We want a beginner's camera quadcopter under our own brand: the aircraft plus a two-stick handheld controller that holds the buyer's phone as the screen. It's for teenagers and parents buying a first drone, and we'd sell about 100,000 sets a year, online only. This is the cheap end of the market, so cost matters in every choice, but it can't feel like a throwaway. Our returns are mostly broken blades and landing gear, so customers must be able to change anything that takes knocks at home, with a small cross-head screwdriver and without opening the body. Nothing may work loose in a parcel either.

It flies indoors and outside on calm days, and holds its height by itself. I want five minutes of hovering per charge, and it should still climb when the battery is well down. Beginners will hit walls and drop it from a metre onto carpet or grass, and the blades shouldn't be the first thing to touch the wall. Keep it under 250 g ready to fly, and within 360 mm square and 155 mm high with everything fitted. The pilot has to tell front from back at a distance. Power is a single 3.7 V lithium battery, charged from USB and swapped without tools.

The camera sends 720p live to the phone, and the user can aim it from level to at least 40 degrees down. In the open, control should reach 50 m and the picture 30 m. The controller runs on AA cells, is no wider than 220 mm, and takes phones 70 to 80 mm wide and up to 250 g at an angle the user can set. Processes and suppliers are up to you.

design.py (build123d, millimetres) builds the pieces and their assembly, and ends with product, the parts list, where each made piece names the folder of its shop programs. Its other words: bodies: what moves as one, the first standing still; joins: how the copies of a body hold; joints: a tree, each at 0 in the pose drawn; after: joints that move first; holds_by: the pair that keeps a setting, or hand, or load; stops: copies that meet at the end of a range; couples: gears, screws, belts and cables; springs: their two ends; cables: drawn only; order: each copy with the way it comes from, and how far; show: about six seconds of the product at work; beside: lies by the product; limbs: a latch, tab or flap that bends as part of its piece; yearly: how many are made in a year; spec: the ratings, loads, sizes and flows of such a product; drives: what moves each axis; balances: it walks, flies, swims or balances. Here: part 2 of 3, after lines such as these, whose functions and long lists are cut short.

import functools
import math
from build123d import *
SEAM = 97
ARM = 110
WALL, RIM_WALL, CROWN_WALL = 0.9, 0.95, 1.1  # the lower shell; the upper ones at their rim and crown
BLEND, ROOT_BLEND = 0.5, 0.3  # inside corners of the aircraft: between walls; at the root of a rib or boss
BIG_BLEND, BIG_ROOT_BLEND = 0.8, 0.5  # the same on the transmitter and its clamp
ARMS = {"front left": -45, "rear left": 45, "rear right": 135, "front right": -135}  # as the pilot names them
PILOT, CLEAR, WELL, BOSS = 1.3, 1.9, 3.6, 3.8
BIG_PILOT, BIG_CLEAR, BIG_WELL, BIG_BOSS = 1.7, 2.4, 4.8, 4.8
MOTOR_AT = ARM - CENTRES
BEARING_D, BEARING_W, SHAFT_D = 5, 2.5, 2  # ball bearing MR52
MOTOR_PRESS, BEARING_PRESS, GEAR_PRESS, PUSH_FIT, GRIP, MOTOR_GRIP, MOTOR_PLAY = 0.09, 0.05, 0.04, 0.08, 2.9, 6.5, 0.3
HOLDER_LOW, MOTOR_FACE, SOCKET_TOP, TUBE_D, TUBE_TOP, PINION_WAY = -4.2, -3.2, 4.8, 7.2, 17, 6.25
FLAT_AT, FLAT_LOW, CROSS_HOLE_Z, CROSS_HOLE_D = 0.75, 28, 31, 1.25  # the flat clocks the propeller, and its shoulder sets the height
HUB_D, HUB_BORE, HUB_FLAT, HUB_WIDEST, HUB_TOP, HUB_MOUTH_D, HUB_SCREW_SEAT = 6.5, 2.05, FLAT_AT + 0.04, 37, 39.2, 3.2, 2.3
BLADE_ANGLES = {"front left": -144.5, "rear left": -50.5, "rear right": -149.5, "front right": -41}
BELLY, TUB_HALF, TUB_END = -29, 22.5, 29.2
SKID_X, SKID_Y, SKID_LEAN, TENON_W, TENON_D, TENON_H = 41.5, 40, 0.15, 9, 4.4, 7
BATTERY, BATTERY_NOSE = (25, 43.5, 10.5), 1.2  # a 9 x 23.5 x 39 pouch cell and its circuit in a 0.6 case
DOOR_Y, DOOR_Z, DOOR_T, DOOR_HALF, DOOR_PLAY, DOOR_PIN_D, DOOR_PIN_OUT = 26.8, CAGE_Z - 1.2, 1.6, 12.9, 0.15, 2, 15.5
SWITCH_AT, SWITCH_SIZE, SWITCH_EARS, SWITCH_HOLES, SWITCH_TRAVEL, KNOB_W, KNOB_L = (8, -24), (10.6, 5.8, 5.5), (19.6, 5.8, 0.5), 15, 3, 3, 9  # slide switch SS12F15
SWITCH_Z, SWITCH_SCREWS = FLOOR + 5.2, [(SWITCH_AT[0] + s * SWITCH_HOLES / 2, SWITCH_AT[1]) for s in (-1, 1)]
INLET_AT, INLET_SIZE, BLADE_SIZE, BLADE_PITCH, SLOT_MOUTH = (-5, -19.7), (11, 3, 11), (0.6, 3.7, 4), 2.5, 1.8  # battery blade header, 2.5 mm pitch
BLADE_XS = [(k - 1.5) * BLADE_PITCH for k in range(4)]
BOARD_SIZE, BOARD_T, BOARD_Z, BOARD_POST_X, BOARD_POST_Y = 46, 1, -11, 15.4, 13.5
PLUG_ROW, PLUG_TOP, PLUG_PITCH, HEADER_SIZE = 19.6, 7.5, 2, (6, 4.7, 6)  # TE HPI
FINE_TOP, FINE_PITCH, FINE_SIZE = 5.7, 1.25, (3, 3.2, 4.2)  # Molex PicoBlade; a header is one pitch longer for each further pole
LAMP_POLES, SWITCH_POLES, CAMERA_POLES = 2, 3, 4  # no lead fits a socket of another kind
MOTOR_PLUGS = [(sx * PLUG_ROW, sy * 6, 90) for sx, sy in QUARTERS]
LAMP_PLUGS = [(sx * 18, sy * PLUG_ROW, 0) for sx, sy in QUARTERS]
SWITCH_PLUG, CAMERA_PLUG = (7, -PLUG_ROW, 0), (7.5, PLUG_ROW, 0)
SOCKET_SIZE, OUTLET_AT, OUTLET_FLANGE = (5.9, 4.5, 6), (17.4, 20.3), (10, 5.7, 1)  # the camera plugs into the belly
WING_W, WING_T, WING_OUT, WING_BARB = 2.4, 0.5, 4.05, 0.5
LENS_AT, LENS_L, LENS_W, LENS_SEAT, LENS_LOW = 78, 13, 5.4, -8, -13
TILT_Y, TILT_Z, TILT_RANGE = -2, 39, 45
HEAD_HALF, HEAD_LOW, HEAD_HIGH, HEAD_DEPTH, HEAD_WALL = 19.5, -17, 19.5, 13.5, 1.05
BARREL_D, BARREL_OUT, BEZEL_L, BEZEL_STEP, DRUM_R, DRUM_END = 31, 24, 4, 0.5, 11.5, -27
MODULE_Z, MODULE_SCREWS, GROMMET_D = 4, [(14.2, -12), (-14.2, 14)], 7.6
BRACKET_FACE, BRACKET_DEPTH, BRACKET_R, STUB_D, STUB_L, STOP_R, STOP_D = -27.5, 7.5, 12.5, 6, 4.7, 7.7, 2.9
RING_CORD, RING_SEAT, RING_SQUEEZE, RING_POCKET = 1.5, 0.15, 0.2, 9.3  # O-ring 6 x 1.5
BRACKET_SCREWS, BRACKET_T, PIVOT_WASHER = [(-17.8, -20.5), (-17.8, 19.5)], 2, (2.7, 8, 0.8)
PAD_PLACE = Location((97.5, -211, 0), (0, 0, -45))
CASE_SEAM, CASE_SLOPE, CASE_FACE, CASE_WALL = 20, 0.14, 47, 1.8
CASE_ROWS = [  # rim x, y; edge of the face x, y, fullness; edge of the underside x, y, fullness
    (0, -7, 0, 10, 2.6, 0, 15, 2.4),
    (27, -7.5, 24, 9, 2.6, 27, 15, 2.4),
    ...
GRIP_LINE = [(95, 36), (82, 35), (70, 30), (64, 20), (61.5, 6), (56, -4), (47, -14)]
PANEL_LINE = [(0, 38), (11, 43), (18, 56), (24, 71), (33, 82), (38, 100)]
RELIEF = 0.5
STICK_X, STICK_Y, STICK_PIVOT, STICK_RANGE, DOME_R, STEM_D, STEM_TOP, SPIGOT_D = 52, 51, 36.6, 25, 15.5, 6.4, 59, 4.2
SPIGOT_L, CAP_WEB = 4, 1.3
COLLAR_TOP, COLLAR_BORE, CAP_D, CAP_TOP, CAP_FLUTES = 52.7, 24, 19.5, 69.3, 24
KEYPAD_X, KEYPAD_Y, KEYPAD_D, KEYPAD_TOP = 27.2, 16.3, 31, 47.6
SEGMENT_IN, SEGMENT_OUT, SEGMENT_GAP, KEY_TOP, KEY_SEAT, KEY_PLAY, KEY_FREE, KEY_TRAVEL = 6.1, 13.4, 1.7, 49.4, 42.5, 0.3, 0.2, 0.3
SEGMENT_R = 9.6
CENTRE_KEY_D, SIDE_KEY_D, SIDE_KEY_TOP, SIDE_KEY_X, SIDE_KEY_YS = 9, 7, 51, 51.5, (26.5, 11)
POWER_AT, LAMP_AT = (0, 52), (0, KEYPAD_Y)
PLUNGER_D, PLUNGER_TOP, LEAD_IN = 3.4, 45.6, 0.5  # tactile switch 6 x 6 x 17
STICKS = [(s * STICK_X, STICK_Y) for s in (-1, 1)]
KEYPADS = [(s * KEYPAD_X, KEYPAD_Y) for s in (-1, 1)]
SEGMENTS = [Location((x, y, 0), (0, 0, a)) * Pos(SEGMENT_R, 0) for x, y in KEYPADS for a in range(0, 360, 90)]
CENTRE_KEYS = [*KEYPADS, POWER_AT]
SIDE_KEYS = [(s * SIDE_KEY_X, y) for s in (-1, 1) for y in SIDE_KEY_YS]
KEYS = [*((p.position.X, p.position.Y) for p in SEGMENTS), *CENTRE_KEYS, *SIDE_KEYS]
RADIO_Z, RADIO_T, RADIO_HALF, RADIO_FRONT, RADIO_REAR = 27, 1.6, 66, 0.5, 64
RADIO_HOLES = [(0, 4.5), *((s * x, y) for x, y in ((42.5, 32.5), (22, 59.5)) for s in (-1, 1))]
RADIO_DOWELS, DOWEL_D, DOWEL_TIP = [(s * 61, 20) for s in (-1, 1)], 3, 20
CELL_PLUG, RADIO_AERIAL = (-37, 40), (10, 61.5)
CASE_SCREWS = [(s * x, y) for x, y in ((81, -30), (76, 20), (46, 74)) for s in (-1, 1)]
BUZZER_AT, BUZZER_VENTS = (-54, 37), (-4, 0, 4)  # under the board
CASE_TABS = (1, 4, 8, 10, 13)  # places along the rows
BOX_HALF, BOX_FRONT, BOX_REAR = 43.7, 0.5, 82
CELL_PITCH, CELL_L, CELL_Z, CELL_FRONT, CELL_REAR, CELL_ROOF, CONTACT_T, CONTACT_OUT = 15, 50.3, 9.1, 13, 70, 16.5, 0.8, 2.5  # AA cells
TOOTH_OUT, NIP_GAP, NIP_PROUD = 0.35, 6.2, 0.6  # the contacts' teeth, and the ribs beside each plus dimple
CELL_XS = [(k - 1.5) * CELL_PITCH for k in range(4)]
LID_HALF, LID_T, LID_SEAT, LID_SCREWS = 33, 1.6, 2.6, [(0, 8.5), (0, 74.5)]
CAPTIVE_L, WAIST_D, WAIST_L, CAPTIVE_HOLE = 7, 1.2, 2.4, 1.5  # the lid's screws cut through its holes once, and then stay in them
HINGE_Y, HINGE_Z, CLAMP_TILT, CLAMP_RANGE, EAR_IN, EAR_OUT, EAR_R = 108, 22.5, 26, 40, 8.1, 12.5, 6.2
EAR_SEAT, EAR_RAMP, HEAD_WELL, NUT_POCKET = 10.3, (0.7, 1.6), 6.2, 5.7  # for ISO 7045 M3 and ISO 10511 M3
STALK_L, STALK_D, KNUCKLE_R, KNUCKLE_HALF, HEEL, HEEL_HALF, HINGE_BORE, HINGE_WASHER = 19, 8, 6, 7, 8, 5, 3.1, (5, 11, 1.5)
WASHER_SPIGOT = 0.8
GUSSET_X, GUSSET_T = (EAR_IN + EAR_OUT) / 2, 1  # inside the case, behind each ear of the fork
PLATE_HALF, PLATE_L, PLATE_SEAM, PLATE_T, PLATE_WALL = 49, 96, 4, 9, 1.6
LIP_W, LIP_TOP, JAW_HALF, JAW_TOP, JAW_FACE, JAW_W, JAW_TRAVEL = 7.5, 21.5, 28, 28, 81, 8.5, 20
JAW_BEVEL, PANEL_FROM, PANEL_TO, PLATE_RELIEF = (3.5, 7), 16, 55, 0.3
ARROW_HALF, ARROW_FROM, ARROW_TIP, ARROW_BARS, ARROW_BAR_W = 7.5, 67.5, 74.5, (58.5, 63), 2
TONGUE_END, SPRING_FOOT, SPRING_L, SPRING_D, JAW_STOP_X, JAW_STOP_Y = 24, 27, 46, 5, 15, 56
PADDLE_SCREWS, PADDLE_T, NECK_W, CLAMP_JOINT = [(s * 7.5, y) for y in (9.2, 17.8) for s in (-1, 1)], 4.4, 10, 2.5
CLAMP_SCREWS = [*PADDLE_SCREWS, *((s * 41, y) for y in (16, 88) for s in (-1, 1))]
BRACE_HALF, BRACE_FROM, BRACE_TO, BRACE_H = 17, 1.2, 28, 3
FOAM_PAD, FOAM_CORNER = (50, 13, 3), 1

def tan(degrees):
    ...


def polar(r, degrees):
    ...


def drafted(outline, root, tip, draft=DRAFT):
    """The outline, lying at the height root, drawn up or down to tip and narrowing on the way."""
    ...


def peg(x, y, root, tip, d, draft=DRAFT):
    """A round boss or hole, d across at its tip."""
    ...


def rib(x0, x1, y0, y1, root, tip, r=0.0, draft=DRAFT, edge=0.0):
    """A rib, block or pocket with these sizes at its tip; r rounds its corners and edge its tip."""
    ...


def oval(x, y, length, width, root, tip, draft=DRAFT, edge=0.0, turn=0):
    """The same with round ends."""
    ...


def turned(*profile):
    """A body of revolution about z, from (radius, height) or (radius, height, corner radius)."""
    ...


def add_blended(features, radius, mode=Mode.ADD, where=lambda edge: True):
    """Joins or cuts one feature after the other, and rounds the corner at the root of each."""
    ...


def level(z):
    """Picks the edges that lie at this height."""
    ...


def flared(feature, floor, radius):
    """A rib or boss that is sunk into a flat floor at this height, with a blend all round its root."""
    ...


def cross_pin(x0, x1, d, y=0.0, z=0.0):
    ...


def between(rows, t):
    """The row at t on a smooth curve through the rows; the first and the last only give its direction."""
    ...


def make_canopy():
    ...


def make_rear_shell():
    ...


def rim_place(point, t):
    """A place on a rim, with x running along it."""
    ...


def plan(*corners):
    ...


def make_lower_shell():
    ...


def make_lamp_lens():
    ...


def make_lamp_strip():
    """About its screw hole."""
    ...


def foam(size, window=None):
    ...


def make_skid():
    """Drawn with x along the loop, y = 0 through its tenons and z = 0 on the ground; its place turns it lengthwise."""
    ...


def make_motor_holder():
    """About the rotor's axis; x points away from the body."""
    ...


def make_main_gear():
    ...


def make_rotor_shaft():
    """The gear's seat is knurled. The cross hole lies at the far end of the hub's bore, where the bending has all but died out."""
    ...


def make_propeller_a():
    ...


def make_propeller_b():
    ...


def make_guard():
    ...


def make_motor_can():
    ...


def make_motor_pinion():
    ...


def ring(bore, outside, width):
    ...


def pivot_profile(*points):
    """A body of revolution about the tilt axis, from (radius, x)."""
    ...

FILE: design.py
def camera_half(side):
    """The box and half of the pivot's drum, for the front (1) or the back (-1)."""
    box = lambda less: rib(less - HEAD_HALF + 0.4, HEAD_HALF - 0.4 - less, HEAD_LOW + less, HEAD_HIGH - less, 0, side * (HEAD_DEPTH - less), 3.5 - less, 1.5, 1.6 - less)
    half = Solid.make_box(80, 80, 40, Plane((-40, -40, -40 * (side > 0))))
    inner = BRACKET_FACE + STUB_L
    stop = STOP_R * math.sin(math.radians(TILT_RANGE / 2)) + STOP_D / 2
    with BuildPart() as shell:
        add(pivot_profile((0, DRUM_END - 0.15), (DRUM_R, DRUM_END + 0.15, 0.6), (DRUM_R, -15), (0, -15)))
        add(half, mode=Mode.SUBTRACT)
        add(box(0))
        hollow = pivot_profile((0, DRUM_END + HEAD_WALL), (DRUM_R - HEAD_WALL, DRUM_END + HEAD_WALL + 0.35), (DRUM_R - HEAD_WALL, -14), (0, -14))
        add([box(HEAD_WALL), hollow - rib(DRUM_END, inner, -5.5, 5.5, side * DRUM_R, 0) - half], mode=Mode.SUBTRACT)
        # the stub's bearing, the pocket from which the friction ring presses the head square against the washer, and the window that limits the tilt
        add([cross_pin(-30, -20, STUB_D + 0.2), cross_pin(-30, BRACKET_FACE + RING_SEAT + RING_CORD - RING_SQUEEZE, RING_POCKET),
             rib(-30, DRUM_END + 2, STOP_R - 2.1, STOP_R + 1.7, -side, side * stop)], mode=Mode.SUBTRACT)
    return shell.part


def make_camera_front():
    r, bezel, face = BARREL_D / 2, BARREL_D / 2 - BEZEL_STEP, BARREL_OUT
    with BuildPart() as front:
        add(camera_half(1))
        add_blended([turned((0, HEAD_DEPTH - 0.5), (r, HEAD_DEPTH - 0.5), (r - 0.1, face - BEZEL_L), (bezel, face - BEZEL_L), (bezel - 0.1, face - 1.6, 1), (r - 2.4, face),
                            (7, face), (6.6, face - 0.8), (5.6, face - 0.8), (5.4, face - 0.3), (4.6, face - 0.3), (4.4, face - 0.8), (0, face - 0.8))], BLEND)
        add([turned((0, 8), (r - 0.9, 8), (r - 1.1, face - BEZEL_L - 1), (bezel - 1, face - BEZEL_L - 0.6), (bezel - 1.1, face - 2), (r - 2.8, face - HEAD_WALL), (7.8, face - HEAD_WALL), (7.2, face - 1.8), (0, face - 1.8)), peg(0, 0, 20, face, 6.4, 0)], mode=Mode.SUBTRACT)
        add_blended([peg(x, y, HEAD_DEPTH - 0.5, MODULE_Z + 1, BOSS) for x, y in MODULE_SCREWS], ROOT_BLEND)
        add([peg(x, y, 0, MODULE_Z + 7, PILOT, 0) for x, y in MODULE_SCREWS], mode=Mode.SUBTRACT)
    return front.part


def make_camera_back():
    with BuildPart() as back:
        add(camera_half(-1))
        add([peg(x, y, 0.5 - HEAD_DEPTH, MODULE_Z, WELL + 2) for x, y in MODULE_SCREWS])
        add([s for x, y in MODULE_SCREWS for s in (peg(x, y, -HEAD_DEPTH, MODULE_Z - 3.5, WELL), peg(x, y, 0, MODULE_Z, CLEAR, 0))], mode=Mode.SUBTRACT)
        add([peg(0, 0, -HEAD_DEPTH, -10, GROMMET_D, 0), *(oval(s * 10.5, y, 8, 1.5, -HEAD_DEPTH - 1, -11) for s in (-1, 1) for y in (-4, 0, 4))], mode=Mode.SUBTRACT)  # lead and vents
    return back.part


BRACKET_TOP = SEAM + BELLY - TILT_Z
BRACKET_HOLES = [(y - TILT_Y, x - BRACKET_FACE) for x, y in BRACKET_SCREWS]


def bracket_holes(out=0.0):
    return [Solid.make_cylinder(CLEAR / 2, BRACKET_T + 0.3 + out, Plane((x, BRACKET_TOP - BRACKET_T - 0.3, z), (1, 0, 0), (0, 1, 0))) for x, z in BRACKET_HOLES]


def make_camera_bracket():
    """Drawn about the tilt axis, with z toward the head and y up."""
    with BuildSketch() as outline:
        Circle(BRACKET_R)
        Polygon((-9, 0), (9, 0), (9, BRACKET_TOP), (-9, BRACKET_TOP), align=None)
        fillet(outline.vertices().filter_by_position(Axis.Y, 1, 20), 6)
    with BuildSketch() as hollow:
        offset(outline.sketch, -HEAD_WALL)
        with Locations((0, BRACKET_TOP)):
            Rectangle(30, 2 * BRACKET_T + 0.6, mode=Mode.SUBTRACT)
        fillet(hollow.vertices().group_by(Axis.Y)[-1], BLEND + 0.3)
    (x0, z), (x1, _) = BRACKET_HOLES
    stop, floor, sunk = polar(STOP_R, 90 + TILT_RANGE / 2), HEAD_WALL - BRACKET_DEPTH, 0.5 - BRACKET_DEPTH
    with BuildPart() as room:
        add(drafted(hollow.sketch, 0, floor, 1.5))
        fillet(room.edges().group_by(Axis.Z)[0], BLEND)
        add([flared(rib(-BRACKET_R, BRACKET_R, y - 0.5, y + 0.5, sunk, -0.4), floor, ROOT_BLEND) for y in (0, stop[1])], mode=Mode.SUBTRACT)
    with BuildPart() as bracket:
        cup = drafted(outline.sketch, 0, -BRACKET_DEPTH, 1.5)
        add(cup.fillet(1, cup.edges().group_by(Axis.Z)[0]))
        add(room.part, mode=Mode.SUBTRACT)
        add([rib(x0 - 3, x1 + 3, BRACKET_TOP - BRACKET_T + 0.04, BRACKET_TOP + 1, 0, z + 4), flared(peg(0, 0, sunk, RING_SEAT, RING_POCKET - 0.8), floor, BLEND), peg(0, 0, 0, STUB_L, STUB_D - 0.08)])
        add([flared(peg(*stop, sunk, 0, STOP_D + 0.6), floor, ROOT_BLEND), peg(*stop, 0, 2.2, STOP_D - 0.03)])
        add([Solid.make_box(80, 5, 40, Plane((-40, BRACKET_TOP, -10))), peg(0, 0, STUB_L, -3, BIG_PILOT - 0.1), peg(0, 0, -BRACKET_DEPTH, -4.2, 5.6), *bracket_holes()], mode=Mode.SUBTRACT)
    return bracket.part


def make_grommet():
    """On the outside of the camera's back wall."""
    r = GROMMET_D / 2
    with BuildPart() as grommet:
        add(turned((0.8, -1), (r + 0.9, -1), (r + 0.9, 0), (r, 0), (r, HEAD_WALL), (r + 0.3, HEAD_WALL), (r - 0.4, HEAD_WALL + 1), (0.8, HEAD_WALL + 1)))
    return grommet.part


def make_camera_module():
    with BuildPart() as module:
        with BuildSketch(Plane.XY.offset(MODULE_Z)):
            with Locations((0, 1)):
                RectangleRounded(34, 32, 2)
            with Locations(*MODULE_SCREWS):
                Circle(CLEAR / 2, mode=Mode.SUBTRACT)
        extrude(amount=1)
        add([rib(-6, 6, -6, 6, MODULE_Z + 1, 11), rib(-9, 9, -8, 8, MODULE_Z, MODULE_Z - 2)])
        add(turned((0, 11), (4.5, 11), (4.5, BARREL_OUT - 2.2), (3, BARREL_OUT - 2.2), (3, BARREL_OUT - 0.8), (1.4, BARREL_OUT - 0.8), (0.9, BARREL_OUT - 1.4), (0, BARREL_OUT - 1.2)))
    return module.part


# ---------------------------------------------------------------- bought parts of the aircraft
def block(size, at=(0, 0, 0)):
    return Solid.make_box(*size, Plane((at[0] - size[0] / 2, at[1] - size[1] / 2, at[2])))


def make_aerial():
    """A quarter wave at 2.4 GHz: 31 mm of wire that rises from the board and bends toward y."""
    with BuildPart() as aerial:
        with BuildLine(Plane.YZ):
            FilletPolyline((0, 0), (0, 8), (24, 8), radius=2.5)
        with BuildSketch():
            Circle(0.6)
        sweep()
    return aerial.part


def make_battery():
    """Its nose is bevelled all round, and has a funnelled slot for each blade of the header."""
    nose, tail, top, half = -BATTERY[1] / 2, BATTERY[1] / 2, BATTERY[2], BLADE_SIZE[0] / 2
    with BuildPart() as battery:
        add(block(BATTERY))
        fillet(battery.edges().filter_by(Axis.Y), 1.5)
        chamfer(battery.faces().sort_by(Axis.Y)[0].edges(), BATTERY_NOSE)
        with BuildSketch(Plane.XY.offset(top)), Locations(*((INLET_AT[0] + x, nose) for x in BLADE_XS)):
            Polygon((SLOT_MOUTH / 2, 0), (half, 1.4), (half, 4), (-half, 4), (-half, 1.4), (-SLOT_MOUTH / 2, 0), align=None)
        extrude(amount=-BLADE_SIZE[2] - 1, mode=Mode.SUBTRACT)
        add(block((10, 1.5, WALL), (0, tail - 3, -WALL)))  # thumb rib
        add(block((6.9, 4, 1.9), (0, tail, top - 4)), mode=Mode.SUBTRACT)  # micro-USB socket for charging
    return battery.part


def make_battery_socket():
    """It hangs under the flight board, with two blades for each pole."""
    low = -INLET_SIZE[2]
    with BuildPart() as socket:
        add([block(INLET_SIZE, (0, 0, low)), *(block(BLADE_SIZE, (x, (INLET_SIZE[1] + BLADE_SIZE[1]) / 2, low)) for x in BLADE_XS)])
    return socket.part


def make_switch_body():
    with BuildPart() as body:
        add([block(SWITCH_SIZE), block(SWITCH_EARS), *(block((0.5, 1.5, 2.5), (k * SWITCH_TRAVEL, 0, SWITCH_SIZE[2])) for k in (-1, 0, 1))])
        add([block((KNOB_W + 2 + SWITCH_TRAVEL, KNOB_W + 1.1, 2.1), (0, 0, 0.5)), block((KNOB_W + 0.4 + SWITCH_TRAVEL, KNOB_W + 0.1, 0.5)),
             *(peg(s * SWITCH_HOLES / 2, 0, 0, 1, 2.2, 0) for s in (-1, 1))], mode=Mode.SUBTRACT)
    return body.part


def make_switch_knob():
    with BuildPart() as knob:
        add([block((KNOB_W + 2, KNOB_W + 1, 2), (0, 0, 0.55)), block((KNOB_W, KNOB_W, KNOB_L + 0.6), (0, 0, -KNOB_L))])
    return knob.part


def make_socket(size=HEADER_SIZE):
    with BuildPart() as socket:
        add(block(size))
        add([block((4.9, 3.4, 5), (0, 0, 1.5)), block((1.4, 2, 5), (0, 2, 2))], mode=Mode.SUBTRACT)
    return socket.part


def make_camera_socket():
    """It goes in from outside: its flange lays the plug's push on the belly, and two wings snap in behind the wall."""
    side, seat = SOCKET_SIZE[0] / 2, SOCKET_SIZE[2] - OUTLET_FLANGE[2]
    hook, inner = seat - WALL - 0.05, WING_OUT - WING_T
    with BuildPart() as socket:
        with BuildSketch(Plane.XY.offset(seat)):
            Rectangle(*OUTLET_FLANGE[:2])
            Rectangle(*SOCKET_SIZE[:2], mode=Mode.SUBTRACT)
        extrude(amount=OUTLET_FLANGE[2])
        add(make_socket(SOCKET_SIZE))
        with BuildSketch(Plane.XZ):
            Polygon((side, 0), (WING_OUT, 0), (WING_OUT, 2), (WING_OUT + WING_BARB, hook - 0.3), (WING_OUT + WING_BARB, hook), (WING_OUT, hook),
                    (WING_OUT, seat - 0.3), (inner, seat - 0.3), (inner, WING_T), (side, WING_T), align=None)
            mirror(about=Plane.YZ)
        extrude(amount=WING_W / 2, both=True)
    return socket.part


def make_plug():
    with BuildPart() as plug:
        add([block((4.92, 3.42, 4.5), (0, 0, 1.5)), block((1.2, 1, 3.5), (0, 1.7, 2.5)), block((5.8, 4.4, PLUG_TOP - 6), (0, 0, 6))])
    return plug.part


def make_fine_socket(poles):
    length, depth, height = FINE_SIZE[0] + (poles - 1) * FINE_PITCH, *FINE_SIZE[1:]
    with BuildPart() as socket:
        add(block((length, depth, height)))
        add([block((length - 1, depth - 1, height), (0, 0, 1.7)), block((length - 2.6, 2, height), (0, depth / 2, 2))], mode=Mode.SUBTRACT)
    return socket.part


def make_fine_plug(poles):
    length, depth, height = FINE_SIZE[0] + (poles - 1) * FINE_PITCH, *FINE_SIZE[1:]
    with BuildPart() as plug:
        add([block((length - 0.98, depth - 0.98, height - 1.7), (0, 0, 1.7)), block((length - 2.8, 1, height - 2.2), (0, depth / 2 - 0.5, 2.2)), block((length, depth, FINE_TOP - height), (0, 0, height))])
    return plug.part


def pan_screw(d, length, head_d, head_h, point):
    with BuildPart() as screw:
        add(turned((0, -length), (0.09 * d if point > 0.5 * d else 0.38 * d, -length), (d / 2, point - length), (d / 2, 0), (head_d / 2, 0), (head_d / 2, head_h, 0.42 * head_h), (0, head_h)))
        with BuildSketch(Plane.XY.offset(head_h)):
            Rectangle(0.55 * head_d, 0.13 * head_d)
            Rectangle(0.13 * head_d, 0.55 * head_d)
        extrude(amount=-0.55 * head_h, mode=Mode.SUBTRACT)
    return screw.part


def tapping(d, length):
    return pan_screw(d, length, round(1.9 * d, 1), 0.83 * d, 0.8 * d)


def make_lid_screw():
    with BuildPart() as screw:
        add(tapping(1.7, CAPTIVE_L))
        add(Pos(0, 0, -WAIST_L) * ring(WAIST_D, CLEAR, WAIST_L), mode=Mode.SUBTRACT)
    return screw.part


def make_friction_ring():
    with BuildPart() as o_ring:
        Torus((STUB_D + RING_CORD) / 2, RING_CORD / 2)
    return o_ring.part


# ---------------------------------------------------------------- transmitter
def seam_height(y):
    return CASE_SEAM + CASE_SLOPE * y


def case_point(t, angle, side):
    """A point of the case's skin: t counts rows, angle runs from the seam to the face (side 1) or the underside (-1)."""
    mirrored = lambda r: (-r[0], r[1], -r[2], *r[3:5], -r[5], *r[6:])
    x, y, *edges = between([mirrored(CASE_ROWS[1]), *CASE_ROWS, mirrored(CASE_ROWS[-2])], t)
    (ex, ey, full), flat = (edges[:3], CASE_FACE) if side > 0 else (edges[3:], 0)
    rise = math.sin(angle)
    curve = lambda h: (1 - (0.995 * h) ** full) ** (1 / full) * (1 - 0.06 * h)
    out = (curve(rise) - curve(1)) / (1 - curve(1))
    return Vector(ex + (x - ex) * out, ey + (y - ey) * out, seam_height(y) + (flat - seam_height(y)) * rise)


@functools.cache
def case(side, inset=0.0):
    """One half of the gamepad's body, lofted through lines that run all round it."""
    end, lines = len(CASE_ROWS) - 1, []
    for k in range(10):
        angle, points = k * math.pi / 18 * 0.96, []
        for t in (i / 2 for i in range(2 * end + 1)):
            onward = case_point(min(t + 0.01, end), angle, side) - case_point(max(t - 0.01, 0), angle, side)
            upward = case_point(t, angle + 0.01, side) - case_point(t, max(angle - 0.01, 0), side)
            p = case_point(t, angle, side) - onward.cross(upward).normalized() * inset * side
            points.append(Vector(p.X * (0 < t < end), p.Y, {0: seam_height(p.Y), 9: CASE_FACE - inset if side > 0 else inset}.get(k, p.Z)))
        points = [Vector(-p.X, p.Y, p.Z) for p in points[:0:-1]] + points[:-1]
        lines.append(Wire([Edge.make_spline(points, periodic=True, parameters=list(range(len(points) + 1)))]))
    return Solid.make_loft(lines)


def segment_outline(grow=0.0, outer=0.0):
    """A quarter of a keypad's ring, about the pad's middle."""
    gap = (SEGMENT_GAP / 2 - grow) * math.sqrt(2)
    with BuildSketch() as outline:
        Circle(SEGMENT_OUT + grow + outer)
        Circle(SEGMENT_IN - grow, mode=Mode.SUBTRACT)
        Polygon((gap, 0), (gap + 20, -20), (gap + 20, 20), align=None, mode=Mode.INTERSECT)
        fillet(outline.vertices(), max(0.7 + grow, 0.3))
    return outline.sketch


def make_case_top():
    with BuildPart() as relief:
        # the lines round the grips, the panel round the power key and the dishes of the side keys
        with BuildSketch(Plane.XY.offset(5)):
            for s in (-1, 1):
                with BuildLine():
                    inner = Spline(*((s * x, y) for x, y in GRIP_LINE))
                    outer = Spline(*((s * (x + 0.5), y - 0.5) for x, y in GRIP_LINE))
                    Line(inner @ 0, outer @ 0)
                    Line(inner @ 1, outer @ 1)
                make_face()
            with BuildLine():
                edge = Spline(*((-x, y) for x, y in PANEL_LINE[:0:-1]), *PANEL_LINE)
                Line(edge @ 0, edge @ 1)
            make_face()
            with Locations(*((s * SIDE_KEY_X, sum(SIDE_KEY_YS) / 2) for s in (-1, 1))):
                SlotCenterToCenter(SIDE_KEY_YS[0] - SIDE_KEY_YS[1], 12.6, rotation=90)
        extrude(amount=CASE_FACE)
        add(Pos(0, 0, -RELIEF) * case(1, RELIEF / 2), mode=Mode.SUBTRACT)
    sleeves = [*((p, KEYPAD_D - 1) for p in KEYPADS), (POWER_AT, CENTRE_KEY_D + 6), *((p, SIDE_KEY_D + 3) for p in SIDE_KEYS)]
    # two dowels find the board before any plunger meets its key
    dowel = turned((0, DOWEL_TIP), (DOWEL_D / 4, DOWEL_TIP), (DOWEL_D / 2 - 0.07, DOWEL_TIP + 2), (DOWEL_D / 2 + 0.19, CASE_FACE), (0, CASE_FACE))
    with BuildPart() as room:
        add(case(1, CASE_WALL))
        add_blended([*(peg(x, y, CASE_FACE, seam_height(y) + 0.5, BIG_BOSS) for x, y in CASE_SCREWS),
                     *(peg(x, y, CASE_FACE, RADIO_Z + RADIO_T, BIG_BOSS) for x, y in RADIO_HOLES), *(Pos(p) * dowel for p in RADIO_DOWELS)],
                    BIG_ROOT_BLEND, Mode.SUBTRACT, lambda e: e.center().Z > RADIO_Z + 5)
        add([peg(x, y, CASE_FACE, KEY_SEAT + KEY_FREE, d) for (x, y), d in sleeves], mode=Mode.SUBTRACT)
    with BuildPart() as top:
        add(case(1))
        add(relief.part, mode=Mode.SUBTRACT)
        bezel = lambda d, high, spread: turned((0, CASE_FACE - 4), (d / 2 + spread + 0.2, CASE_FACE - 4), (d / 2 + spread, CASE_FACE - 0.8), (d / 2, high, 0.4), (0, high))
        add_blended([Pos(POWER_AT) * bezel(15.5, KEY_TOP, 0.8)], BIG_ROOT_BLEND)
        add([*(Pos(p) * bezel(COLLAR_BORE + 3, COLLAR_TOP, 3) for p in STICKS), *(Pos(p) * bezel(KEYPAD_D - 1, KEYPAD_TOP, 0.5) for p in KEYPADS),
             Pos(LAMP_AT) * bezel(7.6, KEY_TOP - 0.8, 0.4), *(Pos(p) * bezel(SIDE_KEY_D + 2.8, SIDE_KEY_TOP - 2.2, 0.4) for p in SIDE_KEYS)])
        add(room.part, mode=Mode.SUBTRACT)
        ball = turned((0, CASE_FACE - 4), (14.6, CASE_FACE - 4), (COLLAR_BORE / 2, CASE_FACE + 0.4), (COLLAR_BORE / 2 + 0.4, COLLAR_TOP + 1), (0, COLLAR_TOP + 1))
        guide = lambda p, d: peg(*p, KEY_SEAT - 1, SIDE_KEY_TOP, d + 2 * KEY_PLAY)
        sector = Pos(-SEGMENT_R, 0) * drafted(segment_outline(KEY_PLAY), KEY_SEAT, KEY_TOP)
        add([*(Pos(p) * ball for p in STICKS), *(p * sector for p in SEGMENTS), *(guide(p, CENTRE_KEY_D) for p in CENTRE_KEYS), *(guide(p, SIDE_KEY_D) for p in SIDE_KEYS),
             peg(*POWER_AT, KEY_TOP + 1, CASE_FACE, 11.6, 15), peg(*LAMP_AT, KEY_SEAT, KEY_TOP, 5.2),
             *(peg(x, y, KEY_SEAT - 3, KEY_SEAT + KEY_FREE, KEYPAD_D - 1.6) for x, y in KEYPADS)], mode=Mode.SUBTRACT)
        mouths = [*((p, SIDE_KEY_D + 2 * KEY_PLAY, KEY_SEAT + KEY_FREE) for p in SIDE_KEYS), *((p, CENTRE_KEY_D + 2 * KEY_PLAY, KEY_SEAT + KEY_FREE) for p in CENTRE_KEYS), (LAMP_AT, 5.2, CASE_FACE - CASE_WALL)]
        add([peg(*p, z - 0.1, z + 0.7, d, 25) for p, d, z in mouths], mode=Mode.SUBTRACT)  # lead-ins
        add([*(peg(x, y, seam_height(y), seam_height(y) + 9, BIG_PILOT - 0.1, 0.7) for x, y in CASE_SCREWS), *(peg(x, y, RADIO_Z + 1, RADIO_Z + 11, BIG_PILOT - 0.1, 0.7) for x, y in RADIO_HOLES)], mode=Mode.SUBTRACT)
    return top.part


# Each contact plate: its middle, the wall it stands at, and how many cells it serves
CONTACTS = [(CELL_XS[0], CELL_FRONT, 1), (0, CELL_FRONT, 2), (CELL_XS[3], CELL_FRONT, 1), (-CELL_PITCH, CELL_REAR, 2), (CELL_PITCH, CELL_REAR, 2)]

def case_bottom_body():
    bay = 2 * CELL_PITCH + 0.2
    (_, lid_front), (_, lid_rear) = LID_SCREWS
    tabs = [rim_place(lambda t: case_point(t, 0, 1), t) for t in CASE_TABS]
    both = lambda solids: [*solids, *(s.mirror(Plane.YZ) for s in solids)]
    rim, stop = CASE_ROWS[-1][1], HINGE_Y - HEEL * math.cos(math.radians(CLAMP_TILT))
    with BuildPart() as fork:
        with BuildSketch(Plane.YZ) as side:
            Polygon((rim - 7, HINGE_Z - EAR_R), (HINGE_Y + EAR_R, HINGE_Z - EAR_R - 0.2), (HINGE_Y + EAR_R, HINGE_Z + EAR_R), (rim + 1.5, seam_height(rim + 1.5)), (rim - 7, seam_height(rim - 7)), align=None)
            fillet(side.vertices().group_by(Axis.X)[-1], EAR_R - 0.2)
        extrude(amount=EAR_OUT + 1, both=True)
        ear = rib(EAR_IN + 0.1, EAR_OUT - 0.1, rim - 9, HINGE_Y + 9, seam_height(rim) + 1, HINGE_Z - EAR_R - 1)
        web = rib(-EAR_IN - 1, EAR_IN + 1, stop - 4.2, stop - 0.08, seam_height(rim) + 1, HINGE_Z - EAR_R + 0.6)  # the stalk's heel and lug stop on it
        frame = web.fuse(*both([ear]))
        add(frame.fillet(BIG_ROOT_BLEND, new_edges(web, *both([ear]), combined=frame).filter_by(lambda e: e.length > 10)), mode=Mode.INTERSECT)
        (wide, long), tip = EAR_RAMP, HINGE_Y + EAR_R  # the ramps squeeze the washers on their way in
        add(both([drafted(plan((EAR_IN - wide, tip - 2 * long), (EAR_IN + 2 * wide, tip + long), (EAR_IN - wide, tip + long)), HINGE_Z - EAR_R - 1, HINGE_Z + EAR_R + 3)]), mode=Mode.SUBTRACT)
    # a gusset behind each ear leads the hinge's friction torque from the rear wall into the cell bay
    with BuildPart() as gusset:
        with BuildSketch(Plane.YZ):
            Polygon((CELL_REAR + 1, 0), (rim + 2, 0), (rim + 2, seam_height(rim)), (CELL_REAR + 1, CELL_ROOF), align=None)
        extrude(amount=EAR_OUT)
        add(rib(GUSSET_X - GUSSET_T / 2, GUSSET_X + GUSSET_T / 2, CELL_REAR, rim + 3, 0, seam_height(rim)), mode=Mode.INTERSECT)
    with BuildPart() as room:
        add(case(-1, CASE_WALL))
        add(rib(CASE_WALL - BOX_HALF, BOX_HALF - CASE_WALL, BOX_FRONT + CASE_WALL, BOX_REAR - CASE_WALL, 17, CASE_WALL, 0.6, 2))
        add(rib(-LID_HALF - 1.8, LID_HALF + 1.8, -1, BOX_REAR + 1, 0, LID_T + 1.6), mode=Mode.SUBTRACT)
        add_blended([rib(-bay - 1.8, bay + 1.8, CELL_FRONT - 1.8, CELL_REAR + 1.8, 0, CELL_ROOF + 1.6, 1)], BIG_BLEND, Mode.SUBTRACT, level(LID_T + 1.6))
        add(both([gusset.part]), mode=Mode.SUBTRACT)
        fillet(room.edges(Select.NEW), ROOT_BLEND)
        add([*(s for x, y in LID_SCREWS for s in (peg(x, y, 0, LID_SEAT + 1.6, 9), peg(x, y, 0, LID_SEAT + CAPTIVE_L + 0.5, BOSS))),
             *(flared(peg(x, y, 0, seam_height(y) - 0.7, BIG_WELL + 3), CASE_WALL, BIG_ROOT_BLEND) for x, y in CASE_SCREWS)], mode=Mode.SUBTRACT)
    with BuildPart() as bottom:
        add(case(-1))
        add_blended([rib(-BOX_HALF, BOX_HALF, BOX_FRONT, BOX_REAR, 17, 0, 2.4, 2)], BIG_BLEND, where=lambda e: e.center().Z > 1)
        add_blended([fork.part], BIG_BLEND, where=lambda e: e.length > 10)
        add(room.part - both([p * rib(-0.7, 0.7, -1, 4.2, -30, -0.6) for p in tabs]), mode=Mode.SUBTRACT)
        add([*(peg(x, y, seam_height(y) - 1, seam_height(y) + 0.5, BIG_WELL + 2.6) for x, y in CASE_SCREWS), *both([p * rib(-0.6, 0.6, 2.3, 4, -1.5, 2) for p in tabs])])
        add([s for x, y in CASE_SCREWS for s in (peg(x, y, -1, seam_height(y) - 1.5, BIG_WELL), peg(x, y, 5, seam_height(y) + 1, BIG_CLEAR, 0))], mode=Mode.SUBTRACT)
        # cell bay with its cradles and contact slots, and the lid's rebate
        with BuildPart(mode=Mode.SUBTRACT):
            add(rib(-bay, bay, CELL_FRONT + 2.4, CELL_REAR - 2.4, 0, CELL_ROOF))
            fillet(edges().filter_by(level(CELL_ROOF)).filter_by(Axis.Y), BIG_BLEND)
            add_blended([rib(x - 0.6, x + 0.6, CELL_FRONT + 10, CELL_REAR - 10, CELL_ROOF + 1, CELL_Z + 3) for x in (-CELL_PITCH, 0, CELL_PITCH)], BIG_ROOT_BLEND, Mode.SUBTRACT)
            for x, y, cells in CONTACTS:
                half, s = cells * CELL_PITCH / 2 - 1.4, 1 if y == CELL_FRONT else -1
                slot = rib(x - half, x + half, y, y + s, 0, CELL_ROOF)
                add([slot.fillet(ROOT_BLEND, slot.edges().sort_by_distance((x, y, CELL_ROOF))[:1]), rib(x - half + 1.2, x + half - 1.2, y + s * 0.5, y + s * 3, 0, CELL_ROOF)])
                if cells == 1:
                    add(rib(x - 1.7, x + 1.7, y + 0.05, y + 1.05, CELL_ROOF - 2, CELL_ROOF + 3))
            add([rib(-LID_HALF - 0.2, LID_HALF + 0.2, lid_front - 4.4, lid_rear + 4.4, -1, LID_T, 2.2), *(s for x, y in LID_SCREWS for s in (peg(x, y, 0, LID_SEAT, 6.3), peg(x, y, 0, LID_SEAT + CAPTIVE_L - 0.5, PILOT, 0)))])
        # two ribs beside each plus dimple let a cell's pip through, and keep its flat end off
        for k, x in enumerate(CELL_XS):
            y, s = (CELL_REAR, -1) if k % 2 else (CELL_FRONT, 1)
            add([rib(x + u * NIP_GAP / 2, x + u * (NIP_GAP / 2 + 2), y + s * 1.3, y + s * (CONTACT_OUT + NIP_PROUD), CELL_ROOF + 0.5, CELL_Z - 2) for u in (-1, 1)])
        add([oval(BUZZER_AT[0] + x, BUZZER_AT[1], 16, 1.8, -1, CASE_WALL + 1, turn=90) for x in BUZZER_VENTS], mode=Mode.SUBTRACT)
    return bottom.part


def hinge_holes(out):
    """The hinge's bore with the well for the screw's head, and the pocket that holds the nut."""
    with BuildPart() as pocket:
        with BuildSketch(Plane.YZ.offset(-EAR_SEAT)), Locations((HINGE_Y, HINGE_Z)):
            RegularPolygon(NUT_POCKET / 2, 6, major_radius=False)
        extrude(amount=EAR_SEAT - out)
    return [cross_pin(-EAR_SEAT, out, HINGE_BORE, HINGE_Y, HINGE_Z).fuse(cross_pin(EAR_SEAT, out, HEAD_WELL, HINGE_Y, HINGE_Z)), pocket.part.solid()]


def make_case_bottom():
    with BuildPart() as bottom:
        add(case_bottom_body())
        add(hinge_holes(EAR_OUT + 1), mode=Mode.SUBTRACT)
    return bottom.part


def make_cell_lid():
    (_, front), (_, rear) = LID_SCREWS
    with BuildPart() as lid:
        with BuildSketch(), Locations((0, (front + rear) / 2)):
            RectangleRounded(2 * LID_HALF, rear - front + 8.4, 2)
        extrude(amount=LID_T)
        add([peg(x, y, LID_T, LID_SEAT, 5.9) for x, y in LID_SCREWS])
        add([s for x, y in LID_SCREWS for s in (peg(x, y, 0, 1.5, WELL), peg(x, y, 0, LID_SEAT, CAPTIVE_HOLE, 0))], mode=Mode.SUBTRACT)
    return lid.part


def make_radio_board():
    with BuildPart() as board:
        with BuildSketch():
            with Locations((0, (RADIO_FRONT + RADIO_REAR) / 2)):
                RectangleRounded(2 * RADIO_HALF, RADIO_REAR - RADIO_FRONT, 3)
            with Locations(*RADIO_HOLES):
                Circle(BIG_CLEAR / 2, mode=Mode.SUBTRACT)
            with Locations(*RADIO_DOWELS):
                Circle(DOWEL_D / 2 + 0.1, mode=Mode.SUBTRACT)
        extrude(amount=RADIO_T)
    return board.part


def key_socket(top):
    """A funnel leads the switch's plunger in. The key lies on it, captive behind the face."""
    return [peg(0, 0, KEY_SEAT - 1, PLUNGER_TOP, PLUNGER_D + 0.3), peg(0, 0, KEY_SEAT - 1, KEY_SEAT - 1 + LEAD_IN / tan(25), PLUNGER_D + 0.3, 25), peg(0, 0, PLUNGER_TOP, top - 1.5, 2.4)]


def round_key(d, top):
    with BuildPart() as key:
        add(turned((0, KEY_SEAT - 1), (d / 2 + 0.9, KEY_SEAT - 1), (d / 2 + 0.9, KEY_SEAT), (d / 2 + 0.1, KEY_SEAT), (d / 2, top, 1), (0, top)))
        add(key_socket(top), mode=Mode.SUBTRACT)
    return key.part


def make_centre_key():
    return round_key(CENTRE_KEY_D, KEY_TOP)


def make_side_key():
    return round_key(SIDE_KEY_D, SIDE_KEY_TOP)


def make_segment_key():
    """About its switch."""
    middle = Pos(-SEGMENT_R, 0)
    with BuildPart() as hollow:
        add(middle * drafted(segment_outline(-1.1), KEY_SEAT - 1, KEY_TOP - 1.5))
        add(peg(0, 0, KEY_TOP, KEY_SEAT - 1.5, PLUNGER_D + 2.2), mode=Mode.SUBTRACT)
    with BuildPart() as key:
        cap = middle * drafted(segment_outline(), KEY_SEAT, KEY_TOP)
        add(cap.fillet(0.5, cap.edges().group_by(Axis.Z)[-1]))
        with BuildSketch(Plane.XY.offset(KEY_SEAT - 1)):
            add(middle * segment_outline(0.1, 0.9))
        extrude(amount=1)
        add([hollow.part, *key_socket(KEY_TOP)], mode=Mode.SUBTRACT)
    return key.part


LEVER_D, LEVER_LOW, LEVER_TOP = 4, 11, 17  # over the stick's pivot


def make_stick_dome():
    """About the stick's pivot: the ball that closes the collar, and the stem."""
    stem = STEM_TOP - STICK_PIVOT
    with BuildPart() as dome:
        with BuildSketch(Plane.XZ):
            Circle(DOME_R)
            Circle(DOME_R - 1.3, mode=Mode.SUBTRACT)
            with Locations((1, 3.8)):
                Rectangle(DOME_R, DOME_R, align=Align.MIN, mode=Mode.INTERSECT)
        revolve(axis=Axis.Z)
        add(turned((0, LEVER_LOW), (STEM_D / 2, LEVER_LOW), (STEM_D / 2 + 0.15, DOME_R - 1), (STEM_D / 2, stem), (SPIGOT_D / 2, stem), (SPIGOT_D / 2 - 0.05, stem + SPIGOT_L - 0.3), (SPIGOT_D / 2 - 0.3, stem + SPIGOT_L), (0, stem + SPIGOT_L)))
        add([peg(0, 0, LEVER_LOW, LEVER_TOP - GRIP, LEVER_D - PUSH_FIT), peg(0, 0, LEVER_LOW, LEVER_TOP, LEVER_D - PUSH_FIT, 0), peg(0, 0, LEVER_TOP, stem - 2.8, 2, 1),
             peg(0, 0, stem + SPIGOT_L, stem - 1.5, PILOT, 0)], mode=Mode.SUBTRACT)
    return dome.part


def make_stick_cap():
    """About the stick's pivot."""
    low, top, r = STEM_TOP - STICK_PIVOT, CAP_TOP - STICK_PIVOT, CAP_D / 2
    seat = low + SPIGOT_L
    with BuildPart() as cap:
        add(turned((SPIGOT_D / 2 + 0.1, low), (STEM_D / 2 + 0.1, low), (STEM_D / 2 + 0.3, top - 3), (r - 2.6, top - 2.4), (r - 2.2, top - 4), (r, top - 4), (r - 0.2, top - 1.6), (r - 1.6, top), (r - 3.2, top),
                   (r - 3.8, top - 0.8), (4.4, top - 0.9), (4, top - 0.4), (2.1, top - 0.4), (WELL / 2, seat + CAP_WEB), (CLEAR / 2, seat + CAP_WEB), (CLEAR / 2, seat), (SPIGOT_D / 2 + 0.05, seat)))
        with BuildPart(mode=Mode.PRIVATE) as flute:
            with BuildSketch(Plane.XZ):
                Polygon((r - 3.6, top + 0.1), (r - 1.8, top - 0.6), (r - 0.7, top - 1.9), (r - 0.5, top - 4.1), (r + 1, top - 4.1), (r + 1, top + 0.1), align=None)
            extrude(amount=1, both=True)
            add(rib(r - 4, r + 2, -0.45, 0.45, top + 0.5, top - 4.5, draft=1.5), mode=Mode.INTERSECT)
        with PolarLocations(0, CAP_FLUTES, 180 / CAP_FLUTES):
            add(flute.part, mode=Mode.SUBTRACT)
    return cap.part


def make_stick_frame():
    """The fixed part of a two-axis stick module with its two potentiometers, about its pivot."""
    foot = RADIO_Z + RADIO_T - STICK_PIVOT
    with BuildPart() as frame:
        add([block((15, 15, 4.5 - foot), (0, 0, foot)), block((3.5, 9, 3 - foot), (9.2, 0, foot)), block((9, 3.5, 3 - foot), (0, 9.2, foot))])
        Sphere(4.55, mode=Mode.SUBTRACT)
        mouth = LEVER_D / 2 / math.cos(math.radians(STICK_RANGE))
        add(turned((0, 0), (mouth, 0), (mouth + 5 * tan(STICK_RANGE), 5), (0, 5)), mode=Mode.SUBTRACT)
    return frame.part


def make_stick_lever():
    with BuildPart() as lever:
        Sphere(4.5)
        add(peg(0, 0, 0, LEVER_TOP, LEVER_D, 0))
    return lever.part


def make_tact_switch():
    with BuildPart() as body:
        add(block((6, 6, 3.6)))
        add([peg(0, 0, 0.7, 3.1, 4.6, 0), peg(0, 0, 3, 4, PLUNGER_D + 0.1, 0)], mode=Mode.SUBTRACT)
    return body.part


def make_tact_plunger():
    with BuildPart() as plunger:
        add([peg(0, 0, 0.7 + KEY_TRAVEL, 3.1, 4.5, 0), peg(0, 0, 3, PLUNGER_TOP - RADIO_Z - RADIO_T, PLUNGER_D, 0)])
    return plunger.part


def make_pilot_lamp():
    top = KEY_TOP + 0.8 - RADIO_Z - RADIO_T
    with BuildPart() as lamp:
        add(turned((0, 0), (2.5, 0), (2.5, top - 8.6), (2.9, top - 8.6), (2.9, top - 7.6), (2.5, top - 7.6), (2.5, top, 2.3), (0, top)))
    return lamp.part


def make_cell():
    with BuildPart() as cell:
        add(turned((0, 0), (6.75, 0), (7.15, 0.5), (7.15, 48.6), (6.75, 49.1), (2.55, 49.1), (2.55, CELL_L), (0, CELL_L)))
    return cell.part


def contact(poles, tag):
    """A plate for AA cells, upright on x and z, with a dimple (+) or a conical spring (-) toward +y for each cell."""
    spring, high = CELL_REAR - CELL_FRONT - CELL_L - CONTACT_OUT + 0.3, CELL_ROOF - CELL_Z - 0.05
    dimple = CONTACT_OUT + 0.03  # the spring presses the cell onto it
    with BuildPart() as plate:
        add(block((len(poles) * CELL_PITCH - 3, CONTACT_T, 2 * high), (0, 0.5, -high)))
        with BuildSketch(Plane.XZ.offset(-0.5)), Locations(*((s * (len(poles) * CELL_PITCH - 3) / 2, 0) for s in (-1, 1))):
            Polygon((TOOTH_OUT, 0), (0, 1), (-TOOTH_OUT, 0), (0, -1), align=None)  # teeth that bite into the slot's ends
        extrude(amount=CONTACT_T / 2, both=True)
        if tag:
            add(block((3, CONTACT_T, 8), (0, 0.5, CELL_ROOF - 4 - CELL_Z)))
        for k, pole in enumerate(poles):
            wall = [(0, 0.5), (2.6, 0.5), (1.6, dimple), (0, dimple)] if pole == "+" else [(3.6, 0.5), (4.2, 0.5), (2.6, spring), (2, spring)]
            add(Plane(((k - (len(poles) - 1) / 2) * CELL_PITCH, 0, 0), (1, 0, 0), (0, 1, 0)).location * turned(*wall))
    return plate.part


# ---------------------------------------------------------------- phone clamp
def make_stalk():
    """About the hinge; y runs up the stalk and z = 0 is the clamp's seam."""
    rest, raised = math.radians(CLAMP_TILT), math.radians(CLAMP_TILT + CLAMP_RANGE)
    lug = HEEL * (math.sin(raised) - math.cos(rest)) / math.cos(raised)
    spigot, tip = HINGE_WASHER[0] / 2 + 0.1, KNUCKLE_HALF + WASHER_SPIGOT  # a washer is stretched over each end
    end = [(0, tip + 0.05), (spigot, tip, 0.3), (spigot, KNUCKLE_HALF), (KNUCKLE_R, KNUCKLE_HALF - 0.05, 0.4)]
    with BuildPart() as stalk:
        add(pivot_profile(*((r, -x, *corner) for r, x, *corner in end), *end[::-1]))
        add([Plane.ZX.location * turned((0, 0), (STALK_D / 2, 0), (STALK_D / 2, STALK_L - 0.2), (0, STALK_L - 0.05)),
             rib(-HEEL_HALF, HEEL_HALF, 0.03 - HEEL, 0, 0, -3.2), rib(-HEEL_HALF, HEEL_HALF, lug, lug + 3, 0, HEEL)])
        with BuildSketch(Plane.XY.offset(-PADDLE_T / 2)):
            with Locations((0, STALK_L - 0.3)):
                Rectangle(NECK_W, 4, align=(Align.CENTER, Align.MIN))
            with Locations((0, STALK_L + PLATE_WALL + 0.3)):
                RectangleRounded(25, 20.6, 3, align=(Align.CENTER, Align.MIN))
            with Locations(*((x, STALK_L + y) for x, y in PADDLE_SCREWS)):
                Circle(BOSS / 2 + 0.1, mode=Mode.SUBTRACT)
        extrude(amount=PADDLE_T)
        add([oval(0, STALK_L / 2 + 1, STALK_L - 7, 3, -6, 1.6, turn=90), cross_pin(-10, 10, HINGE_BORE),
             *(peg(x, STALK_L + y, -PADDLE_T, CLAMP_JOINT - PLATE_SEAM, 6.8) for x, y in PADDLE_SCREWS), oval(0, STALK_L + 13.5, 14, 3.6, -PADDLE_T, 0.6, turn=90)], mode=Mode.SUBTRACT)
    return stalk.part


def clamp_half(face, blend=0.0):
    """A shallow tray from the seam to the face at this height, with the jaw's notch and guides and the stalk's notch."""
    way = math.copysign(1, face - PLATE_SEAM)
    inner = face - way * PLATE_WALL
    tray = lambda less, z, edge: rib(less - PLATE_HALF, PLATE_HALF - less, less, PLATE_L - less, PLATE_SEAM, z, 3 - less, 1.5, edge)
    with BuildPart() as room:
        add(tray(PLATE_WALL, inner, blend))
        guides = [rib(s * (JAW_HALF + 0.4), s * (JAW_HALF + 1.9), TONGUE_END - 2, PLATE_L, face, PLATE_SEAM) for s in (-1, 1)]
        add([flared(g, inner, BIG_ROOT_BLEND) if blend else g for g in guides], mode=Mode.SUBTRACT)
    with BuildPart() as half:
        add(tray(0, face, 0.8))
        add(room.part, mode=Mode.SUBTRACT)
        add([rib(-JAW_HALF - 0.4, JAW_HALF + 0.4, JAW_FACE + (JAW_W if way < 0 else 0), PLATE_L + 2, PLATE_SEAM - way, face + way * 0.1),
             rib(-NECK_W / 2 - 0.15, NECK_W / 2 + 0.15, -1, PLATE_WALL + 0.5, PLATE_SEAM - way, inner if way < 0 else PLATE_SEAM + PADDLE_T / 2 + 0.05)], mode=Mode.SUBTRACT)
    return half.part


def make_clamp_plate():
    inner = PLATE_T - PLATE_WALL
    with BuildPart() as plate:
        add(clamp_half(PLATE_T, BIG_BLEND))
        add_blended([rib(0.5 - PLATE_HALF, PLATE_HALF - 0.5, 0.5, LIP_W, PLATE_T - 1, LIP_TOP, 2.6, 1, 0.8)], BIG_BLEND, where=lambda e: e.length > 50 and level(PLATE_T)(e))
        add_blended([rib(-JAW_HALF, JAW_HALF, LIP_W - 3.6, LIP_W - 0.15, LIP_TOP - 1, JAW_TOP, 0.8, 1, 0.6)], BIG_ROOT_BLEND, where=lambda e: e.length > 50 and level(LIP_TOP)(e))
        add([rib(2.2 - PLATE_HALF, PLATE_HALF - 2.2, 2.1, LIP_W - 1.7, inner - 1, LIP_TOP - PLATE_WALL, 1, edge=BIG_BLEND), rib(-JAW_HALF - 1, JAW_HALF + 1, PANEL_FROM, PANEL_TO, PLATE_T + 1, PLATE_T - PLATE_RELIEF, 1, 10)], mode=Mode.SUBTRACT)
        # the raised arrow under the jaw
        with BuildSketch(Plane.XY.offset(PLATE_T)):
            Polygon((-ARROW_HALF, ARROW_FROM), (ARROW_HALF, ARROW_FROM), (0, ARROW_TIP), align=None)
            with Locations(*((0, y) for y in ARROW_BARS)):
                Rectangle(2 * ARROW_HALF - 2, ARROW_BAR_W)
        extrude(amount=PLATE_RELIEF, taper=10)
        # screw bosses, the spring's seat and the jaw's stops
        add([*(flared(peg(x, y, inner + 0.2, CLAMP_JOINT, BOSS), inner, BIG_ROOT_BLEND) for x, y in CLAMP_SCREWS), *(peg(x, y, inner, PLATE_SEAM + PADDLE_T / 2, 6) for x, y in PADDLE_SCREWS),
             rib(-2, 2, SPRING_FOOT + SPRING_L + 0.03, SPRING_FOOT + SPRING_L + 2, inner, 2), *(flared(peg(s * JAW_STOP_X, JAW_STOP_Y, inner + 0.2, 2, 2.9), inner, BIG_ROOT_BLEND) for s in (-1, 1))])
        add([peg(x, y, 0, inner - 0.1, PILOT, 0) for x, y in CLAMP_SCREWS], mode=Mode.SUBTRACT)
    return plate.part


def make_clamp_back():
    # a rim round the stalk's screws bridges the notch for its neck
    with BuildPart() as brace:
        add(rib(-BRACE_HALF, BRACE_HALF, BRACE_FROM, BRACE_TO, 0.5, -BRACE_H, 4, edge=0.5))
        add(rib(2 - BRACE_HALF, BRACE_HALF - 2, BRACE_FROM + 2.4, BRACE_TO - 2, -BRACE_H - 1, 0, 2), mode=Mode.SUBTRACT)
    with BuildPart() as back:
        add([clamp_half(0), brace.part])
        add([peg(x, y, 1, CLAMP_JOINT, 6.4) for x, y in CLAMP_SCREWS])
        add([s for x, y in CLAMP_SCREWS for s in (peg(x, y, 0, 1.5, WELL), peg(x, y, 0, PLATE_SEAM, CLEAR, 0))], mode=Mode.SUBTRACT)
    return back.part


def make_clamp_jaw():
    low, high = PLATE_WALL + 0.2, PLATE_T - PLATE_WALL - 0.2
    (wide, tall), back = JAW_BEVEL, JAW_FACE + JAW_W
    bevel = lambda less: Pos(-JAW_HALF - 1, -less) * Plane.YZ.location * Solid.extrude(
        plan((back - 2 * wide, JAW_TOP + tall), (back + wide, JAW_TOP - 2 * tall), (back + wide, JAW_TOP + tall)).face(), (0, 0, 2 * JAW_HALF + 2))
    with BuildPart() as jaw:
        bar = rib(0.2 - JAW_HALF, JAW_HALF - 0.2, JAW_FACE + 0.2, JAW_FACE + JAW_W - 0.3, low, JAW_TOP, 0.8)
        add([bar.fillet(0.6, bar.edges().group_by(Axis.Z)[-1]) - bevel(0), rib(-JAW_HALF - 0.1, JAW_HALF + 0.1, TONGUE_END, JAW_FACE + 2, low, high, 1)])
        hollow = (rib(1.8 - JAW_HALF, JAW_HALF - 1.8, JAW_FACE + 2, JAW_FACE + JAW_W - 2, low, JAW_TOP - 1.8) - bevel(1.9)).solid()
        add(hollow.fillet(BIG_BLEND, hollow.edges().filter_by(lambda e: e.center().Z > low + 1)), mode=Mode.SUBTRACT)
        # the tongue's pockets, the spring's window and the slots for the stops
        add([*(rib(s * (SPRING_D / 2 + 1.8), s * (JAW_HALF - 1.6), TONGUE_END + 1.8, JAW_FACE - 2, high + 1, low + 1.6, 1, edge=BIG_BLEND) for s in (-1, 1)),
             rib(-SPRING_D / 2 - 0.2, SPRING_D / 2 + 0.2, SPRING_FOOT + 0.03, SPRING_FOOT + SPRING_L + 3, high + 1, low - 0.1),
             *(oval(s * JAW_STOP_X, JAW_STOP_Y - JAW_TRAVEL / 2 + 0.5, JAW_TRAVEL + 3.94, 3.3, high, low - 0.1, turn=90) for s in (-1, 1))], mode=Mode.SUBTRACT)
    return jaw.part


def make_jaw_pad():
    return foam(FOAM_PAD)


SPRING_WIRE, SPRING_COILS, SPRING_FREE = 0.6, 32, 54


def make_clamp_spring():
    return ring(SPRING_D - 2 * SPRING_WIRE, SPRING_D, SPRING_L)


def make_lock_nut():
    with BuildPart() as nut:
        with BuildSketch():
            RegularPolygon(2.75, 6, major_radius=False)
        extrude(amount=2.4)
        add(turned((0, 2.4), (2.6, 2.4), (2.6, 4, 0.4), (0, 4)))
        add(peg(0, 0, 0, 4, 3, 0), mode=Mode.SUBTRACT)
    return nut.part


# ---------------------------------------------------------------- places
AIR = Pos(0, 0, SEAM)
DOWN = Rot(180, 0, 0)
ARM_PLACES = [AIR * Rot(0, 0, a) for a in ARMS.values()]
ROTORS = [p * Pos(ARM, 0) for p in ARM_PLACES]
MOTORS = [p * Pos(MOTOR_AT, 0, MOTOR_FACE) for p in ARM_PLACES]
BLADES = [Location(p.position, (0, 0, BLADE_ANGLES[name])) for p, name in zip(ROTORS, ARMS)]
BEARINGS = [p * Pos(0, 0, z) for p in ROTORS for z in (HOLDER_LOW, TUBE_TOP - BEARING_W)]
SKIDS = [Rot(0, 0, a) * Pos(0, -SKID_Y) for a in (90, 270)]
BOARD = AIR * Pos(0, 0, BOARD_Z)
SOCKETS, LAMP_SOCKETS, (SWITCH_SOCKET, FEED_SOCKET) = ([BOARD * Location((x, y, BOARD_T), (0, 0, a)) for x, y, a in plugs] for plugs in (MOTOR_PLUGS, LAMP_PLUGS, (SWITCH_PLUG, CAMERA_PLUG)))
OUTLET = AIR * Pos(*OUTLET_AT, BELLY + SOCKET_SIZE[2] - OUTLET_FLANGE[2]) * Rot(0, 0, 90) * DOWN
DOOR = Plane((0, DOOR_Y, SEAM + DOOR_Z), (1, 0, 0), (0, 1, 0)).location
SWITCH = AIR * Pos(*SWITCH_AT, SWITCH_Z)
HEAD = Plane((0, TILT_Y, TILT_Z), (1, 0, 0), (0, -1, 0)).location
BRACKET = Plane((BRACKET_FACE, TILT_Y, TILT_Z), (0, 1, 0), (1, 0, 0)).location
RADIO = PAD_PLACE * Pos(0, 0, RADIO_Z)
CELL_SOCKET = RADIO * Pos(CELL_PLUG) * DOWN
PIVOTS = [PAD_PLACE * Pos(x, y, STICK_PIVOT) for x, y in STICKS]
SWITCHES = [RADIO * Pos(x, y, RADIO_T) for x, y in KEYS]
CONTACT_PLACES = [PAD_PLACE * Location((x, y, CELL_Z), (0 if y == CELL_FRONT else 180, 0, 0)) for x, y, _ in CONTACTS]
CELLS = [PAD_PLACE * (Location((x, CELL_FRONT + CONTACT_OUT + CELL_L, CELL_Z), (90, 0, 0)) if k % 2 == 0 else Location((x, CELL_REAR - CONTACT_OUT - CELL_L, CELL_Z), (-90, 0, 0))) for k, x in enumerate(CELL_XS)]
HINGE = PAD_PLACE * Pos(0, HINGE_Y, HINGE_Z)
STALK = HINGE * Rot(CLAMP_TILT, 0, 0)
CLAMP = STALK * Pos(0, STALK_L, -PLATE_SEAM)
ACROSS = Plane.YZ.location
PAD_Z = JAW_TOP - 2 - FOAM_PAD[1] / 2

if __name__ == "__main__":
    guard, skid, prop_a, prop_b, shaft, gear, holder = make_guard(), make_skid(), make_propeller_a(), make_propeller_b(), make_rotor_shaft(), make_main_gear(), make_motor_holder()
    can, pinion, lens, strip, socket, plug, aerial = make_motor_can(), make_motor_pinion(), make_lamp_lens(), make_lamp_strip(), make_socket(), make_plug(), make_aerial()
    outer_ring, inner_ring, washer, pad = ring(3.3, BEARING_D, BEARING_W), ring(SHAFT_D - 0.005, 3.2, BEARING_W), ring(*HINGE_WASHER), make_jaw_pad()
    long_screw, middle_screw, short_screw, big_screw, hub_screw = tapping(1.7, 10), tapping(1.7, 6), tapping(1.7, 5), tapping(2.2, 8), tapping(1.2, 5)
    segment, centre_key, side_key, tact, plunger = make_segment_key(), make_centre_key(), make_side_key(), make_tact_switch(), make_tact_plunger()
    frame, lever, dome, cap, cell, bridge = make_stick_frame(), make_stick_lever(), make_stick_dome(), make_stick_cap(), make_cell(), contact("-+", False)
    lamp_socket, lamp_plug = make_fine_socket(LAMP_POLES), make_fine_plug(LAMP_POLES)
    assembly = Compound(children=[
        AIR * make_lower_shell(),  # Lower shell-1
        AIR * make_canopy(),  # Canopy-1
        AIR * make_rear_shell(),  # Rear shell-1
        *[p * skid for p in SKIDS],  # Skid
        *[ROTORS[k] * guard for k in (0, 3)],  # Front guard
        *[ROTORS[k] * guard for k in (1, 2)],  # Rear guard
        BLADES[0] * prop_a,  # Front propeller A-1
        BLADES[1] * prop_b,  # Rear propeller B-1
        BLADES[2] * prop_a,  # Rear propeller A-1
        BLADES[3] * prop_b,  # Front propeller B-1
        *[p * Pos(-HUB_SCREW_SEAT, 0, CROSS_HOLE_Z) * Rot(0, -90, 0) * hub_screw for p in BLADES],  # Propeller screw
        *[p * shaft for p in BLADES],  # Rotor shaft
        *[p * gear for p in ROTORS],  # Main gear
        *[p * holder for p in ROTORS],  # Motor holder
        *[p * outer_ring for p in BEARINGS],  # Bearing outer ring
        *[p * inner_ring for p in BEARINGS],  # Bearing inner ring
        *[p * can for p in MOTORS[::2]],  # Motor can
        *[p * pinion for p in MOTORS[::2]],  # Motor pinion
        *[p * can for p in MOTORS[1::2]],  # Reversed motor can
        *[p * pinion for p in MOTORS[1::2]],  # Reversed motor pinion
        *[p * Pos(LENS_AT, 0) * lens for p in ARM_PLACES],  # Lamp lens
